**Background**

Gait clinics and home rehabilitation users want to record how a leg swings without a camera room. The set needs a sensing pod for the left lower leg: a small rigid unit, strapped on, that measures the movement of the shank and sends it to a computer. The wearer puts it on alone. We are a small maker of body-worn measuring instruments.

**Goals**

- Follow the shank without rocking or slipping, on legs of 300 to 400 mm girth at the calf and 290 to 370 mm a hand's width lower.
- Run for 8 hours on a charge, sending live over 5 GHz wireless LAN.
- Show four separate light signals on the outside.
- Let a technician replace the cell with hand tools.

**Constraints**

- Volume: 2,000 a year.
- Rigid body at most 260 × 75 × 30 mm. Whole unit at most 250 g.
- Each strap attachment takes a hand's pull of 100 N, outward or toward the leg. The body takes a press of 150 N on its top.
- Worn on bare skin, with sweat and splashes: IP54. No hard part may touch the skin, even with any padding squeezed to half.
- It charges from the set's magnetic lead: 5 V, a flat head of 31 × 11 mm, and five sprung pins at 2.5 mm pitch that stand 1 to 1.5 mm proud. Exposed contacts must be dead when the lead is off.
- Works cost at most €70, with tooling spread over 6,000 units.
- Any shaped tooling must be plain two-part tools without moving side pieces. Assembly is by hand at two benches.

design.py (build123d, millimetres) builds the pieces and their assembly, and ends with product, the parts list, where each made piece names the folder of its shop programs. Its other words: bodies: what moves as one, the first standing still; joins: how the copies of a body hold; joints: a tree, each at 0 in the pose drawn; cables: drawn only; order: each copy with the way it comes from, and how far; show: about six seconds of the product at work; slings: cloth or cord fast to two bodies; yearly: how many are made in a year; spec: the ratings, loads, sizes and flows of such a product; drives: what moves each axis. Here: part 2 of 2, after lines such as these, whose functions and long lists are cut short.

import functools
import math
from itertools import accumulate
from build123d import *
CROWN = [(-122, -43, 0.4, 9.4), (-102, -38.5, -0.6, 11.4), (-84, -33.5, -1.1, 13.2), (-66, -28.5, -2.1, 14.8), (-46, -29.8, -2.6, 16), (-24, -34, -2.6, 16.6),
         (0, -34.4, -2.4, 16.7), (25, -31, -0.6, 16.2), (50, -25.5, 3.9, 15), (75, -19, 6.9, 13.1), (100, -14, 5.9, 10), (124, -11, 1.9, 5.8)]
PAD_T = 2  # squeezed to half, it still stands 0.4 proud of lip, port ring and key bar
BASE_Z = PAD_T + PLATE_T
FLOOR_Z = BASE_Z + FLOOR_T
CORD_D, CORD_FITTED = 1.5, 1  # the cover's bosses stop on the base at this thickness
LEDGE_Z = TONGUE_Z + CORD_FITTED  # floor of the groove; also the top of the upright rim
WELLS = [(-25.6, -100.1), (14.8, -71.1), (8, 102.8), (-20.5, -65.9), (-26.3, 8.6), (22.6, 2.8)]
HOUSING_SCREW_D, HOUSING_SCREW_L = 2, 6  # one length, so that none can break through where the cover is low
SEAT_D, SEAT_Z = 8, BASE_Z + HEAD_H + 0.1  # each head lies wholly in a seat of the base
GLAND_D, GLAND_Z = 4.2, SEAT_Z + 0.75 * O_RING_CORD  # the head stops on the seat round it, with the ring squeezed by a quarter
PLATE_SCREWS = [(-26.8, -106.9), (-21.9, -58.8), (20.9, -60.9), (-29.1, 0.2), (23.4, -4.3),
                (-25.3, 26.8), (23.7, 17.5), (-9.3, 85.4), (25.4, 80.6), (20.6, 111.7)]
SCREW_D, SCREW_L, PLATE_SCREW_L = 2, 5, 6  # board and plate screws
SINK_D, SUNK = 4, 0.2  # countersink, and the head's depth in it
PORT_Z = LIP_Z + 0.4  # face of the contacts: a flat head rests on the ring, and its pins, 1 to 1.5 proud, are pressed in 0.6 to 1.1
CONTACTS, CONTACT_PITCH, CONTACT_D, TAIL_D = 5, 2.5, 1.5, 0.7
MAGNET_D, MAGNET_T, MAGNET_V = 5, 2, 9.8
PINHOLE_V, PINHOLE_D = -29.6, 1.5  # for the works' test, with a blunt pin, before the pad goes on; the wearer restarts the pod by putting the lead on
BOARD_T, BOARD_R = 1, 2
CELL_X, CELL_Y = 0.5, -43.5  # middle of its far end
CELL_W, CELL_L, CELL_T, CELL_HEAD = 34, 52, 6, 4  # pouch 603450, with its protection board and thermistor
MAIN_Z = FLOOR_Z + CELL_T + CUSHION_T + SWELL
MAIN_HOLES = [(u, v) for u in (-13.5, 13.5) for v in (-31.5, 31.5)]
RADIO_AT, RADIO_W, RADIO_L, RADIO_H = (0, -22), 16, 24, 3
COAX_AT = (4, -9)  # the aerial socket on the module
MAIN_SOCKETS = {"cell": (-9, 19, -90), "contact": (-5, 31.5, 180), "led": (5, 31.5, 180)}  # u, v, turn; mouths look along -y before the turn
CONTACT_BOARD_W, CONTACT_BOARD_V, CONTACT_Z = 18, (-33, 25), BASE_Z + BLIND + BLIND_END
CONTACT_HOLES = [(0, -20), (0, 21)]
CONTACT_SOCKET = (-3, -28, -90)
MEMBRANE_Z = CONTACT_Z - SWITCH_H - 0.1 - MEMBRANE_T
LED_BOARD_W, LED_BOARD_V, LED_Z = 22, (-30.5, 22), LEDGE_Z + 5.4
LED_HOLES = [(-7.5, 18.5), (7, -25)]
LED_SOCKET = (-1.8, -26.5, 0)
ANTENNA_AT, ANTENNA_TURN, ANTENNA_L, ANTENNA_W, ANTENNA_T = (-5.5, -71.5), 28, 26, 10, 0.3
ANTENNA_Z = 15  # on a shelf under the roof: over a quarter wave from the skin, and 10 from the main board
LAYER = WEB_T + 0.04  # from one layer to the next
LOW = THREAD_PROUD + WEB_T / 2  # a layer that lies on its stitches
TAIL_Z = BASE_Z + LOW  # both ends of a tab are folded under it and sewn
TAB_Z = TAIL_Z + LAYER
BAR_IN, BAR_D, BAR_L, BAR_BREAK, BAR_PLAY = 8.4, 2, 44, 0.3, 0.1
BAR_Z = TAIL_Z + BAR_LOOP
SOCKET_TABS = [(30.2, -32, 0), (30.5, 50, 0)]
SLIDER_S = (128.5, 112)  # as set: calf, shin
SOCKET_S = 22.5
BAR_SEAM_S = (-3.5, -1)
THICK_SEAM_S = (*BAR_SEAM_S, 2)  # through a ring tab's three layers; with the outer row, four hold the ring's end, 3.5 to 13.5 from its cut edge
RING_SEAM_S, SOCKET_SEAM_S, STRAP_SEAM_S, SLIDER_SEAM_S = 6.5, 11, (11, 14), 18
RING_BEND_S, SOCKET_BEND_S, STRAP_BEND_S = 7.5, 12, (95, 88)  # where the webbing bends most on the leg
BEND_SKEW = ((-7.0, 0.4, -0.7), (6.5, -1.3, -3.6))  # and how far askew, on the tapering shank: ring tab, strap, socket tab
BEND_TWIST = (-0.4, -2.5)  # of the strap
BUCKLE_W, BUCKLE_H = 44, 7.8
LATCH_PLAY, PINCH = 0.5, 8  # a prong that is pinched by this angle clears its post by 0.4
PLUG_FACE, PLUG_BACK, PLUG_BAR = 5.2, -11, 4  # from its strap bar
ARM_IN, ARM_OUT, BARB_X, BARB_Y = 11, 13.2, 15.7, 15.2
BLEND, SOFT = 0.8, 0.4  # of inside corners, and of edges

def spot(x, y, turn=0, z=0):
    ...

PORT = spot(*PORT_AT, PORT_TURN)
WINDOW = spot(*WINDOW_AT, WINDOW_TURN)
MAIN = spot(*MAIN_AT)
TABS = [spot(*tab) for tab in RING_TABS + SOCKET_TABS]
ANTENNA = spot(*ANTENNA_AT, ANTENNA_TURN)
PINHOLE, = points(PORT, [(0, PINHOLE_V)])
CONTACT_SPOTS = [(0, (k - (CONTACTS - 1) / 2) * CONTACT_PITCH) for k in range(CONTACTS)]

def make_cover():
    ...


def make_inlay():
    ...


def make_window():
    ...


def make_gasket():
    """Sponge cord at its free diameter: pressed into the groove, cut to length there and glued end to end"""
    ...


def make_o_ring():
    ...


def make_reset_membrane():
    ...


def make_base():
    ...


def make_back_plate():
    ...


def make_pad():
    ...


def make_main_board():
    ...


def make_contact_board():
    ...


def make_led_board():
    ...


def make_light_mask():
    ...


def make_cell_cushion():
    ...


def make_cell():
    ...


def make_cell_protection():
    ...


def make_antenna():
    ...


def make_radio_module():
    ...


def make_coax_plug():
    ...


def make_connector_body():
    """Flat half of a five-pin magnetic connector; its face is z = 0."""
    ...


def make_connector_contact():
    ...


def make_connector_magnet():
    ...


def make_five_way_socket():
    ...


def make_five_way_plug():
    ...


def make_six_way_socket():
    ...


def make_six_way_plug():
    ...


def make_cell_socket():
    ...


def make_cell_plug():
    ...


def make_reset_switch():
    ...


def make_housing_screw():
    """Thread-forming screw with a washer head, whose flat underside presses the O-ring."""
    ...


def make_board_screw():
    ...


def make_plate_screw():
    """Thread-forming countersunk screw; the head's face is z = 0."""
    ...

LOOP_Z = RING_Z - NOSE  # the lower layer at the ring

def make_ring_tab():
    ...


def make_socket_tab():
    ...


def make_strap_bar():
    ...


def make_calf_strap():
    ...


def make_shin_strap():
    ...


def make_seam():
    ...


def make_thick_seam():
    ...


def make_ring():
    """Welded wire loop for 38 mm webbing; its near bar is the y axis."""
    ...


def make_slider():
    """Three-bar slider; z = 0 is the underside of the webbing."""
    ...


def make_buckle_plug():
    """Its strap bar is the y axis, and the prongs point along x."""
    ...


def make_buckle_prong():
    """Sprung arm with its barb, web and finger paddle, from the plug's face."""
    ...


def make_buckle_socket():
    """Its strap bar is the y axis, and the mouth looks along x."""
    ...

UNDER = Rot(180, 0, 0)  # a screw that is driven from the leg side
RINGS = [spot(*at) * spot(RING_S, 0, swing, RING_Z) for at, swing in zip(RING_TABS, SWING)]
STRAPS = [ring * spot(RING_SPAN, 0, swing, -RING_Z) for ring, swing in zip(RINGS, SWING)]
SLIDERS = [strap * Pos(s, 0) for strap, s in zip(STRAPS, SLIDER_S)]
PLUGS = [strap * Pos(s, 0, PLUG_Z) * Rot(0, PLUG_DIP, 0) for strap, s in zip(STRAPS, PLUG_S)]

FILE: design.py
PRONGS = [plug * Rot(X=turn) * Pos(PLUG_FACE, 0) for plug in PLUGS for turn in (0, 180)]
SOCKETS = [spot(*at) * Pos(SOCKET_S, 0, BUCKLE_H / 2) for at in SOCKET_TABS]
THICK_SEAMS = [tab * Pos(s, 0, TAB_Z) for tab in TABS[:2] for s in THICK_SEAM_S]
RING_SEAMS = [tab * Pos(RING_SEAM_S, 0, TAB_Z + LAYER / 2) for tab in TABS[:2]]
SOCKET_SEAMS = [tab * Pos(s, 0, TAIL_Z + LAYER / 2) for tab in TABS[2:] for s in (*BAR_SEAM_S, SOCKET_SEAM_S)]
STRAP_SEAMS = [strap * Pos(s, 0, z + LAYER / 2) for strap, slider in zip(STRAPS, SLIDER_S)
               for s, z in (*[(s, LOOP_Z) for s in STRAP_SEAM_S], (slider + SLIDER_SEAM_S, LOW))]
CELL = spot(CELL_X, CELL_Y, 0, FLOOR_Z)
MAIN_TOP = MAIN * Pos(0, 0, MAIN_Z + BOARD_T)
CONTACT_TOP = PORT * Pos(0, 0, CONTACT_Z + BOARD_T)
LED_TOP = WINDOW * Pos(0, 0, LED_Z + BOARD_T)
CELL_PORT, CONTACT_PORT, LED_PORT = [MAIN_TOP * spot(*MAIN_SOCKETS[name]) for name in ("cell", "contact", "led")]
CONTACT_END, LED_END = CONTACT_TOP * spot(*CONTACT_SOCKET), LED_TOP * spot(*LED_SOCKET)
RADIO = MAIN_TOP * Pos(*RADIO_AT)
COAX = RADIO * Pos(*COAX_AT, 1)
ANTENNA_TOP = ANTENNA * Pos(0, 0, ANTENNA_Z + ANTENNA_T)

if __name__ == "__main__":
    housing_screw, board_screw, plate_screw = make_housing_screw(), make_board_screw(), make_plate_screw()
    contact, magnet, o_ring = make_connector_contact(), make_connector_magnet(), make_o_ring()
    five_socket, five_plug, six_socket, six_plug = make_five_way_socket(), make_five_way_plug(), make_six_way_socket(), make_six_way_plug()
    ring_tab, socket_tab, ring = make_ring_tab(), make_socket_tab(), make_ring()
    slider, seam, thick_seam, bar = make_slider(), make_seam(), make_thick_seam(), make_strap_bar()
    plug, prong, socket = make_buckle_plug(), make_buckle_prong(), make_buckle_socket()
    assembly = Compound(children=[
        Location() * make_base(),  # Base-1
        Location() * make_cover(),  # Cover-1
        Location() * make_inlay(),  # Inlay-1
        Location() * make_window(),  # Window-1
        Pos(0, 0, LEDGE_Z - CORD_D / 2) * make_gasket(),  # Gasket-1
        Pos(*PINHOLE, MEMBRANE_Z) * make_reset_membrane(),  # Reset membrane-1
        Location() * make_back_plate(),  # Back plate-1
        Location() * make_pad(),  # Pad-1
        *[Pos(x, y, SEAT_Z) * UNDER * housing_screw for x, y in WELLS],  # Housing screw
        *[Pos(x, y, (SEAT_Z + GLAND_Z) / 2) * o_ring for x, y in WELLS],  # O-ring
        *[Pos(x, y, PAD_T + SUNK) * UNDER * plate_screw for x, y in PLATE_SCREWS],  # Plate screw
        CELL * make_cell(),  # Cell-1
        CELL * make_cell_protection(),  # Cell protection-1
        CELL * Pos(0, (CELL_L - CELL_HEAD) / 2, CELL_T) * make_cell_cushion(),  # Cell cushion-1
        MAIN * Pos(0, 0, MAIN_Z) * make_main_board(),  # Main board-1
        PORT * Pos(0, 0, CONTACT_Z) * make_contact_board(),  # Contact board-1
        WINDOW * Pos(0, 0, LED_Z) * make_led_board(),  # LED board-1
        LED_TOP * make_light_mask(),  # Light mask-1
        *[MAIN_TOP * Pos(u, v) * board_screw for u, v in MAIN_HOLES],  # Board screw
        *[CONTACT_TOP * Pos(u, v) * board_screw for u, v in CONTACT_HOLES],  # Board screw
        *[LED_TOP * Pos(u, v) * board_screw for u, v in LED_HOLES],  # Board screw
        RADIO * make_radio_module(),  # Radio module-1
        COAX * make_coax_plug(),  # Coax plug-1
        ANTENNA * Pos(0, 0, ANTENNA_Z) * make_antenna(),  # Antenna-1
        PORT * Pos(0, 0, PORT_Z) * make_connector_body(),  # Connector body-1
        *[PORT * Pos(u, v, PORT_Z) * contact for u, v in CONTACT_SPOTS],  # Connector contact
        *[PORT * Pos(0, way * MAGNET_V, PORT_Z + 0.5) * magnet for way in (-1, 1)],  # Connector magnet
        PORT * Pos(0, PINHOLE_V, CONTACT_Z) * UNDER * make_reset_switch(),  # Reset switch-1
        CELL_PORT * make_cell_socket(),  # Cell socket-1
        CELL_PORT * make_cell_plug(),  # Cell plug-1
        *[place * five_socket for place in (CONTACT_PORT, CONTACT_END)],  # Five-way socket
        *[place * five_plug for place in (CONTACT_PORT, CONTACT_END)],  # Five-way plug
        *[place * six_socket for place in (LED_PORT, LED_END)],  # Six-way socket
        *[place * six_plug for place in (LED_PORT, LED_END)],  # Six-way plug
        *[place * Pos(-BAR_IN, 0, BAR_Z) * bar for place in TABS],  # Strap bar
        *[place * ring_tab for place in TABS[:2]],  # Ring tab
        *[place * socket_tab for place in TABS[2:]],  # Socket tab
        *[place * ring for place in RINGS],  # Ring
        STRAPS[0] * make_calf_strap(),  # Calf strap-1
        STRAPS[1] * make_shin_strap(),  # Shin strap-1
        *[place * slider for place in SLIDERS],  # Slider
        *[place * plug for place in PLUGS],  # Buckle plug
        *[place * prong for place in PRONGS],  # Buckle prong
        *[place * socket for place in SOCKETS],  # Buckle socket
        *[place * seam for place in SOCKET_SEAMS + STRAP_SEAMS + RING_SEAMS],  # Seam
        *[place * thick_seam for place in THICK_SEAMS],  # Thick seam
    ])


# ---------------------------------------------------------------- product

def xyz(place, x=0, y=0, z=0):
    return [round(v, 3) for v in (place * Pos(x, y, z)).position]


def toward(place, x=0, y=0, z=0):
    return [round(v, 5) for v in (place * Pos(x, y, z)).position - place.position]


def copies(name, first, last=None):
    return [f"{name}-{k}" for k in (range(first, last + 1) if last else range(1, first + 1))]


def made(folder, material, finish, **more):
    return {"folder": folder, "material": material, "finish": finish, **more}


def bought(name, material, finish, grams, **more):
    return {"bought": name, "material": material, "finish": finish, "grams": grams, **more}


CELL_NAME = "protected Li-polymer pouch 603450 with 10k NTC thermistor (B 3435) and three-wire plug lead, 3.7 V, 1.2 Ah"
CONNECTOR_NAME = "magnetic connector, 5 flat contacts at 2.5 mm, 5 V 2 A"
PLUG_NAME = "sprung plug of a side-release buckle 38 mm, acetal, black"
THREAD_NAME = "bonded polyester sewing thread, Tex 70, black"
WEBBING = "#141414 fabric"
UP, DOWN = [0, 0, 1], [0, 0, -1]
LEGS = [(1, "calf"), (2, "shin")]
STRAP_COPY = {"calf": "Calf strap-1", "shin": "Shin strap-1"}


def prongs(k, leg):
    """The two prongs of a plug: their names as bodies and joints, and their numbers as copies."""
    return [(f"{leg} prong {side}", 2 * k - 2 + side) for side in (1, 2)]


def seams(k):
    """The rows of stitches in a leg's ring tab, socket tab and strap; a strap's last row is at its slider."""
    three = lambda name, n: copies(name, 3 * n - 2, 3 * n)
    return [[*three("Thick seam", k), f"Seam-{len(SOCKET_SEAMS + STRAP_SEAMS) + k}"], three("Seam", k), three("Seam", k + 2)]


def strap_bodies(k, leg):
    *at_ring, at_slider = seams(k)[2]
    return {f"{leg} ring": [f"Ring-{k}", STRAP_COPY[leg], *at_ring], f"{leg} plug": [f"Slider-{k}", f"Buckle plug-{k}", at_slider],
            f"{leg} socket": [f"Buckle socket-{k}"], **{name: [f"Buckle prong-{n}"] for name, n in prongs(k, leg)}}


def strap_joins(k, leg):
    ring_tab, socket_tab, strap = f"Ring tab-{k}", f"Socket tab-{k}", STRAP_COPY[leg]
    return [*[[row, cloth, "sew"] for cloth, rows in zip((ring_tab, socket_tab, strap), seams(k)) for row in rows],
            # Bars, ring and socket are sewn in by those rows, and not fast to the webbing: they turn freely in its loops
            [f"Strap bar-{k}", ring_tab, "tie"], [f"Strap bar-{k + 2}", socket_tab, "tie"],
            [f"Ring-{k}", ring_tab, "tie"], [f"Ring-{k}", strap, "tie"], [f"Buckle socket-{k}", socket_tab, "sew"],
            # The strap's end is sewn to itself round the slider's middle bar. The slider is pushed along the strap, 36 to 152 from the ring, and
            # stays by friction; the strap runs round the plug's bar. That sets girths of 265 to 320 on the calf and 255 to 310 on the shin,
            # and the elastic stretches to 450 and 420. Both stay as set here
            [f"Slider-{k}", strap, "tie"], [f"Buckle plug-{k}", strap, "tie"]]


def strap_joints(k, leg):
    """A positive angle turns toward the leg. The webbing bends anywhere, and has no stops"""
    def bend(name, on, place, s, z, askew, piece, limits):
        return {"name": f"{leg} {name}", "type": "hinge", "on": on, "moves": f"{leg} {name}", "at": xyz(place, s, 0, z),
                "axis": toward(place * askew, y=1), "range": limits, "flexes": piece, "holds_by": "hand", "lifted": True}
    at_ring, in_strap, at_socket = [Rot(Z=skew) for skew in BEND_SKEW[k - 1]]
    return [bend("ring", "pod", TABS[k - 1], RING_BEND_S, TAB_Z, at_ring, f"Ring tab-{k}", [-45, 115]),
            bend("plug", f"{leg} ring", STRAPS[k - 1], STRAP_BEND_S[k - 1], LOW, in_strap * Rot(X=BEND_TWIST[k - 1]), STRAP_COPY[leg], [-90, 150]),
            bend("socket", "pod", TABS[k + 1], SOCKET_BEND_S, TAB_Z, at_socket, f"Socket tab-{k}", [-45, 135])]


def prong_joints(k, leg):
    return [{"name": name, "type": "hinge", "on": f"{leg} plug", "moves": name, "at": xyz(PRONGS[n - 1], 0, ARM_IN - BLEND), "axis": toward(PRONGS[n - 1], z=-1),
             "range": [0, PINCH], "holds_by": "hand"} for name, n in prongs(k, leg)]


def strap_steps(k, leg):
    """Each half of a strap is sewn aside, takes its bar from the side, and is laid into its channel."""
    in_ring_tab, in_socket_tab, in_strap = seams(k)
    return [
        {"group": f"{leg} band", "steps": [
            {"put": [f"Slider-{k}", f"Ring-{k}", f"Buckle plug-{k}", *[f"Buckle prong-{n}" for _, n in prongs(k, leg)]]},
            {"put": [STRAP_COPY[leg]], "in_place": "threaded"},
            {"put": [f"Ring tab-{k}"], "in_place": "threaded"},
            {"put": in_ring_tab + in_strap, "in_place": "threaded"},
            {"put": [f"Strap bar-{k}"], "from": toward(TABS[k - 1], y=1), "travel": BAR_L + 5}]},
        {"group": f"{leg} catch", "steps": [
            {"put": [f"Buckle socket-{k}"]},
            {"put": [f"Socket tab-{k}"], "in_place": "threaded"},
            {"put": in_socket_tab, "in_place": "threaded"},
            {"put": [f"Strap bar-{k + 2}"], "from": toward(TABS[k + 1], y=1), "travel": BAR_L + 5}]},
        {"put": [f"@{leg} band"], "from": DOWN, "travel": 30},
        {"put": [f"@{leg} catch"], "from": DOWN, "travel": 30}]


# Ring tab, strap and socket tab with the plug at the socket's mouth, 12 and 6 mm from home, and home
CLOSING = {"calf": [(85.89, 142.26, 113.84), (93.67, 140.5, 107.82), (98.39, 139.63, 103.97), (102.76, 138.98, 100.25)],
           "shin": [(75.35, 147.64, 118.9), (84.7, 145.39, 111.89), (90.27, 144.26, 107.46), (95.39, 143.39, 103.19)]}


def buckling(k, leg):
    """A strap is wrapped round the leg, its plug goes into the socket, and the barbs spring out behind their posts."""
    def step(seconds, bends, pinch):
        move = dict(zip((f"{leg} ring", f"{leg} plug", f"{leg} socket"), bends)) | {name: pinch for name, _ in prongs(k, leg)}
        return {"move": move, "seconds": seconds}
    mouth, *entering, home = CLOSING[leg]
    return [step(1.2, (mouth[0] - 20, mouth[1] - 6, mouth[2] + 6), 0), step(0.5, mouth, 0),
            *[step(0.3, bends, PINCH) for bends in (*entering, home)], step(0.15, home, 0)]


# ---- Leads
def lead(d, finish, *way):
    """A lead in the pod; each point of its way is a place, a spot in it and a heading in it."""
    return {"d": d, "finish": finish, "through": [["pod", xyz(place, *at), toward(place, *Vector(heading).normalized())] for place, at, heading in way]}


def cell_lead(k, colour):
    """Wire k from the middle of three: from the side of the protection board, up round the main board's edge and into the cell plug."""
    start, end = (0.75 - CELL_W / 2, CELL_L - 1.4, CELL_T / 2 - k), (1.25 * k, -4.6, 1.7)
    return lead(0.8, f"{colour} plastic", (CELL, start, (-1, 0, 0)), (CELL, (-CELL_W / 2 - 4.2 - k, CELL_L - 3 - k, CELL_T + 1), (0, -0.5, 1)),
                (CELL_PORT, end, (0, 1, 0)))


def contact_lead(k, colour):
    """Wire k from the middle of five, in a rising loop from the contact board's plug to the main board's."""
    radius = 4.5 - k
    loop = spot(*xyz(CONTACT_PORT, 4.5, -15.7)[:2])
    return lead(0.6, f"{colour} plastic", (CONTACT_END, (-k, -4.6, 1.45), (0, -1, 0)),
                (loop, (-radius, 0, CONTACT_Z + 3.6), (0, 1, 0.2)), (loop, (0, radius, CONTACT_Z + 5.2), (1, 0, 0.2)),
                (loop, (radius, 0, MAIN_Z + BOARD_T + 1.45), (0, -1, 0)), (CONTACT_PORT, (k, -4.6, 1.45), (0, 1, 0)))


def lamp_lead(k, colour):
    """Wire k from the middle of six, in an arch between the two plugs that leaves 5 mm of slack to pull either one."""
    top = spot(*xyz(LED_PORT, -k, -11.8)[:2], 0, LED_Z + 6.6)
    return lead(0.6, f"{colour} plastic", (LED_PORT, (-k, -4.6, 1.45), (0, -1, 0)), (LED_PORT, (-k, -8.4, 4.3), UP), (top, (0, 0, 0), (0, 1, 0)),
                (LED_END, (k, -8.2, 3.8), DOWN), (LED_END, (k, -4.6, 1.45), (0, 1, 0)))


COAX_LEAD = lead(1.13, "grey plastic", (COAX, (0, -3.7, 0.9), (0, -1, 0)), (COAX, (4, -13, 0.5), (0, -1, 0)),
                 (ANTENNA_TOP, (ANTENNA_L / 2 - 1.5, 0, 0.7), (-1, 0, 0)))

product = {
    "name": "Left shank pod of a wearable gait-sensing set",
    "yearly": 2000,
    "pieces": {
        "Base": made("base", "PBT-GF30", "#c9c9c6 plastic"),
        "Cover": made("cover", "PC-ABS", "#cfd1d3 paint"),  # a silver that doesn't conduct, over the antenna
        "Inlay": made("inlay", "ABS", "#cf6410 plastic"),
        "Window": made("window", "PC", "#77716c plastic"),
        "Back plate": made("back_plate", "PBT-GF30", "#d6d5d1 plastic"),
        "Pad": made("pad", "foam", "black foam"),
        "Reset membrane": made("reset_membrane", "rubber EPDM", "black rubber"),
        "Strap bar": made("strap_bar", "stainless spring steel 301", "stainless steel"),
        "Cell cushion": made("cell_cushion", "foam", "black foam"),
        "Light mask": made("light_mask", "foam", "black foam"),
        "Main board": made("main_board", "FR4", "green"),
        "Contact board": made("contact_board", "FR4", "green"),
        "LED board": made("led_board", "FR4", "green"),
        "Ring tab": made("ring_tab", "fabric", WEBBING),
        "Socket tab": made("socket_tab", "fabric", WEBBING),
        "Calf strap": made("calf_strap", "fabric", WEBBING),
        "Shin strap": made("shin_strap", "fabric", WEBBING),
        "Gasket": bought("closed-cell EPDM sponge cord, 1.5 mm, from the reel", "foam", "black foam", 0.4),
        "O-ring": {"bought": "ORING 2.5x0.8", "material": "rubber EPDM", "finish": "black rubber"},
        "Housing screw": bought("washer-head thread-forming screw 2 x 6, head 5, cross recess, A2 black", "stainless steel", "black stainless steel", 0.3,
                                threads=[{"male": True, "d": HOUSING_SCREW_D, "pitch": -0.9, "from": [0, 0, 0], "to": [0, 0, -HOUSING_SCREW_L]}]),
        "Board screw": {"bought": "TAPPING 2x5"},
        "Plate screw": bought("countersunk thread-forming screw 2 x 6, cross recess", "stainless steel", "stainless steel", 0.15,
                              threads=[{"male": True, "d": SCREW_D, "pitch": -0.9, "from": [0, 0, -1], "to": [0, 0, -PLATE_SCREW_L]}]),
        "Cell": bought(CELL_NAME, "cell in aluminium foil", "aluminium", 20.3),
        "Cell protection": bought(CELL_NAME, "polyimide tape over a board", "yellow", 1),
        "Radio module": bought("dual-band wireless LAN module BW16 (RTL8720DN), U.FL, 3.3 V 0.5 W", "FR4 and tin plate", "nickel", 1.6),
        "Coax plug": bought("U.FL plug on 1.13 mm coaxial lead", "brass", "gold", 0.05),
        "Antenna": bought("self-adhesive flexible antenna, 5 GHz, 26 x 10", "polyimide and copper", "black plastic", 0.3),
        "Connector body": bought(CONNECTOR_NAME, "PA46", "black plastic", 1.8),
        "Connector contact": bought(CONNECTOR_NAME, "brass", "gold", 0.11),
        "Connector magnet": bought(CONNECTOR_NAME, "neodymium", "nickel", 0.3),
        "Reset switch": bought("tactile switch B3U-1000P, surface mount, 12 V 50 mA", "LCP", "black plastic", 0.03),
        "Cell socket": bought("PicoBlade header, 3 ways, side entry, 1 A", "PA46", "#e8e2d0 plastic", 0.12),
        "Cell plug": bought("PicoBlade plug, 3 ways, 1 A", "PBT", "white plastic", 0.06),
        "Five-way socket": bought("JST SH header, 5 ways, side entry, 1 A", "PA9T", "#e8e2d0 plastic", 0.12),
        "Five-way plug": bought("JST SH plug, 5 ways, 1 A", "PBT", "white plastic", 0.06),
        "Six-way socket": bought("JST SH header, 6 ways, side entry, 1 A", "PA9T", "#e8e2d0 plastic", 0.14),
        "Six-way plug": bought("JST SH plug, 6 ways, 1 A", "PBT", "white plastic", 0.07),
        "Seam": bought(THREAD_NAME, "polyester", "#242424 fabric", 0.02),
        "Thick seam": bought(THREAD_NAME, "polyester", "#242424 fabric", 0.02),
        "Ring": bought("loop for 38 mm webbing, hard-drawn 2 mm wire, black", "steel", "blackened steel", 2.4),
        "Slider": bought("three-bar slider for 38 mm webbing, acetal, black", "pom", "#262626 plastic", 4),
        "Buckle plug": bought(PLUG_NAME, "pom", "#262626 plastic", 3.8),
        "Buckle prong": bought(PLUG_NAME, "pom", "#262626 plastic", 0.7),
        "Buckle socket": bought("socket of a side-release buckle 38 mm, acetal, black", "pom", "#262626 plastic", 7),
    },
    "bodies": {"pod": ["Base-1"], **strap_bodies(*LEGS[0]), **strap_bodies(*LEGS[1])},
    "joins": [
        ["Inlay-1", "Cover-1", "glue"], ["Window-1", "Cover-1", "glue"],
        ["Connector body-1", "Base-1", "glue"],  # a bead of silicone against sweat, which peels off for repair
        # Adhesive backing or double-sided tape
        ["Pad-1", "Back plate-1", "glue"], ["Cell-1", "Base-1", "glue"], ["Cell cushion-1", "Cell-1", "glue"],
        ["Antenna-1", "Base-1", "glue"], ["Light mask-1", "LED board-1", "glue"], ["Reset membrane-1", "Base-1", "glue"],
        ["Radio module-1", "Main board-1", "solder"], ["Reset switch-1", "Contact board-1", "solder"],
        *[[contact, "Contact board-1", "solder"] for contact in copies("Connector contact", CONTACTS)],
        *[[socket, "Main board-1", "solder"] for socket in ("Cell socket-1", "Five-way socket-1", "Six-way socket-1")],
        ["Five-way socket-2", "Contact board-1", "solder"], ["Six-way socket-2", "LED board-1", "solder"],
        *[join for k, leg in LEGS for join in strap_joins(k, leg)],
        # These plugs hold by their makers' friction locks and pull out by hand; the magnets come moulded in
        ["Cell plug-1", "Cell socket-1", "press"], ["Coax plug-1", "Radio module-1", "press"],
        *[[f"{ways}-way plug-{k}", f"{ways}-way socket-{k}", "press"] for ways in ("Five", "Six") for k in (1, 2)],
        *[[magnet, "Connector body-1", "press"] for magnet in copies("Connector magnet", 2)],
    ],
    "drives": [],  # it only senses: nothing on it is driven
    "joints": [joint for k, leg in LEGS for joint in strap_joints(k, leg) + prong_joints(k, leg)],
    "slings": [[STRAP_COPY[leg], f"{leg} ring", f"{leg} plug"] for k, leg in LEGS],
    # Rails: 5 V, 0.39 A (0.6 at most) from the magnetic lead, through the contact board's clamp diodes, 0.75 A fuse and diode and the five-wire lead,
    # to the charger and, past it, to the regulator; cell 3.7 V, 0.26 A in and 0.45 A at most out, by its protection board, the three-wire lead,
    # a 0.75 A fuse and a transistor that parts it from the load while the lead is on;
    # 3.3 V, 0.13 A on average from the main board's 0.6 A regulator, which a supervisor stops under 3.08 V, to the radio, the inertial chip and the lamps.
    # The thermistor is taped to the pouch, inside the pack, and the charger reads it by the cell lead's white wire.
    # The inertial chip sits on the main board. The radio reads it by I2C, sleeps until it reports motion, sinks each lamp through the six-wire lead
    # and reaches its antenna by the coaxial lead. Reset and the serial pair share the five-wire lead; the contact board pulls reset low for 0.1 s
    # each time the magnetic lead is put on. No motor, brake or stop button.
    "cables": [*[cell_lead(k - 1, colour) for k, colour in enumerate(("red", "black", "white"))],
               *[contact_lead(k - 2, colour) for k, colour in enumerate(("red", "white", "green", "yellow", "black"))],
               *[lamp_lead(k - 2.5, colour) for k, colour in enumerate(("red", "white", "green", "yellow", "blue", "black"))], COAX_LEAD],

    "order": [
        {"group": "contact unit", "steps": [
            {"put": ["Contact board-1"]},
            {"put": ["Five-way socket-2"], "from": UP, "travel": 10},
            {"put": ["Reset switch-1"], "from": DOWN, "travel": 10},
            {"put": ["Connector body-1", *copies("Connector contact", CONTACTS), *copies("Connector magnet", 2)], "from": DOWN, "travel": 10}]},
        {"group": "main unit", "steps": [
            {"put": ["Main board-1"]},
            {"put": ["Radio module-1", "Cell socket-1", "Five-way socket-1", "Six-way socket-1"], "from": UP, "travel": 10}]},
        {"group": "lamp unit", "steps": [
            {"put": ["LED board-1"]},
            {"put": ["Six-way socket-2", "Light mask-1"], "from": UP, "travel": 10},
            {"put": ["Six-way plug-2"], "from": toward(LED_END, y=-1), "travel": 8}]},
        {"group": "lid", "steps": [
            {"put": ["Cover-1"]},
            {"put": ["Window-1"], "from": DOWN, "travel": 30},
            {"put": ["Inlay-1"], "from": UP, "travel": 15},
            {"put": ["Gasket-1"], "from": DOWN, "travel": 15}]},
        {"put": ["Base-1"]},
        {"put": ["Reset membrane-1"], "from": UP, "travel": 20},
        {"put": ["@contact unit"], "from": UP, "travel": 20},
        {"put": copies("Board screw", 5, 6), "from": UP, "travel": 20},
        {"put": ["Five-way plug-2"], "from": toward(CONTACT_END, y=-1), "travel": 8},
        {"put": ["Cell-1", "Cell protection-1"], "from": UP, "travel": 20},
        {"put": ["Cell cushion-1", "Antenna-1"], "from": UP, "travel": 20},
        {"put": ["@main unit"], "from": UP, "travel": 20},
        {"put": [*copies("Board screw", 4), "Coax plug-1"], "from": UP, "travel": 20},
        {"put": ["Five-way plug-1"], "from": toward(CONTACT_PORT, y=-1), "travel": 8},
        {"put": ["@lamp unit"], "from": UP, "travel": 20},
        {"put": copies("Board screw", 7, 8), "from": UP, "travel": 20},
        {"put": ["Six-way plug-1"], "from": toward(LED_PORT, y=-1), "travel": 5},
        {"put": ["Cell plug-1"], "from": toward(CELL_PORT, y=-1), "travel": 10},
        {"put": ["@lid"], "from": UP, "travel": 30},
        {"put": copies("O-ring", len(WELLS)), "from": DOWN, "travel": 10},
        {"put": copies("Housing screw", len(WELLS)), "from": DOWN, "travel": 20},
        *[step for k, leg in LEGS for step in strap_steps(k, leg)],
        {"put": ["Back plate-1"], "from": DOWN, "travel": 30},
        {"put": copies("Plate screw", len(PLATE_SCREWS)), "from": DOWN, "travel": 20},
        {"put": ["Pad-1"], "from": DOWN, "travel": 10},
    ],
    "show": [*buckling(*LEGS[0]), *buckling(*LEGS[1]), {"light": True, "seconds": 1}],
    # The loads are a hand's pull on each tab, at the plate's edge and at its bar, and its press on the cover
    "spec": {"grams": 180, "volts": 3.7, "watts": 0.5, "run_hours": 8, "ip": 54,
             "loads": [*[{"on": "Back plate-1", "newtons": 100, "way": DOWN, "at": xyz(tab, -3, 0, BASE_Z)} for tab in TABS],
                       *[{"on": f"Strap bar-{k}", "newtons": 100, "way": toward(tab, x=1), "at": xyz(tab, -BAR_IN, 0, BAR_Z)} for k, tab in enumerate(TABS, 1)],
                       {"on": "Cover-1", "newtons": 150, "way": DOWN, "at": [0, -15, LEDGE_Z + CROWN[5][3]]}]},
}
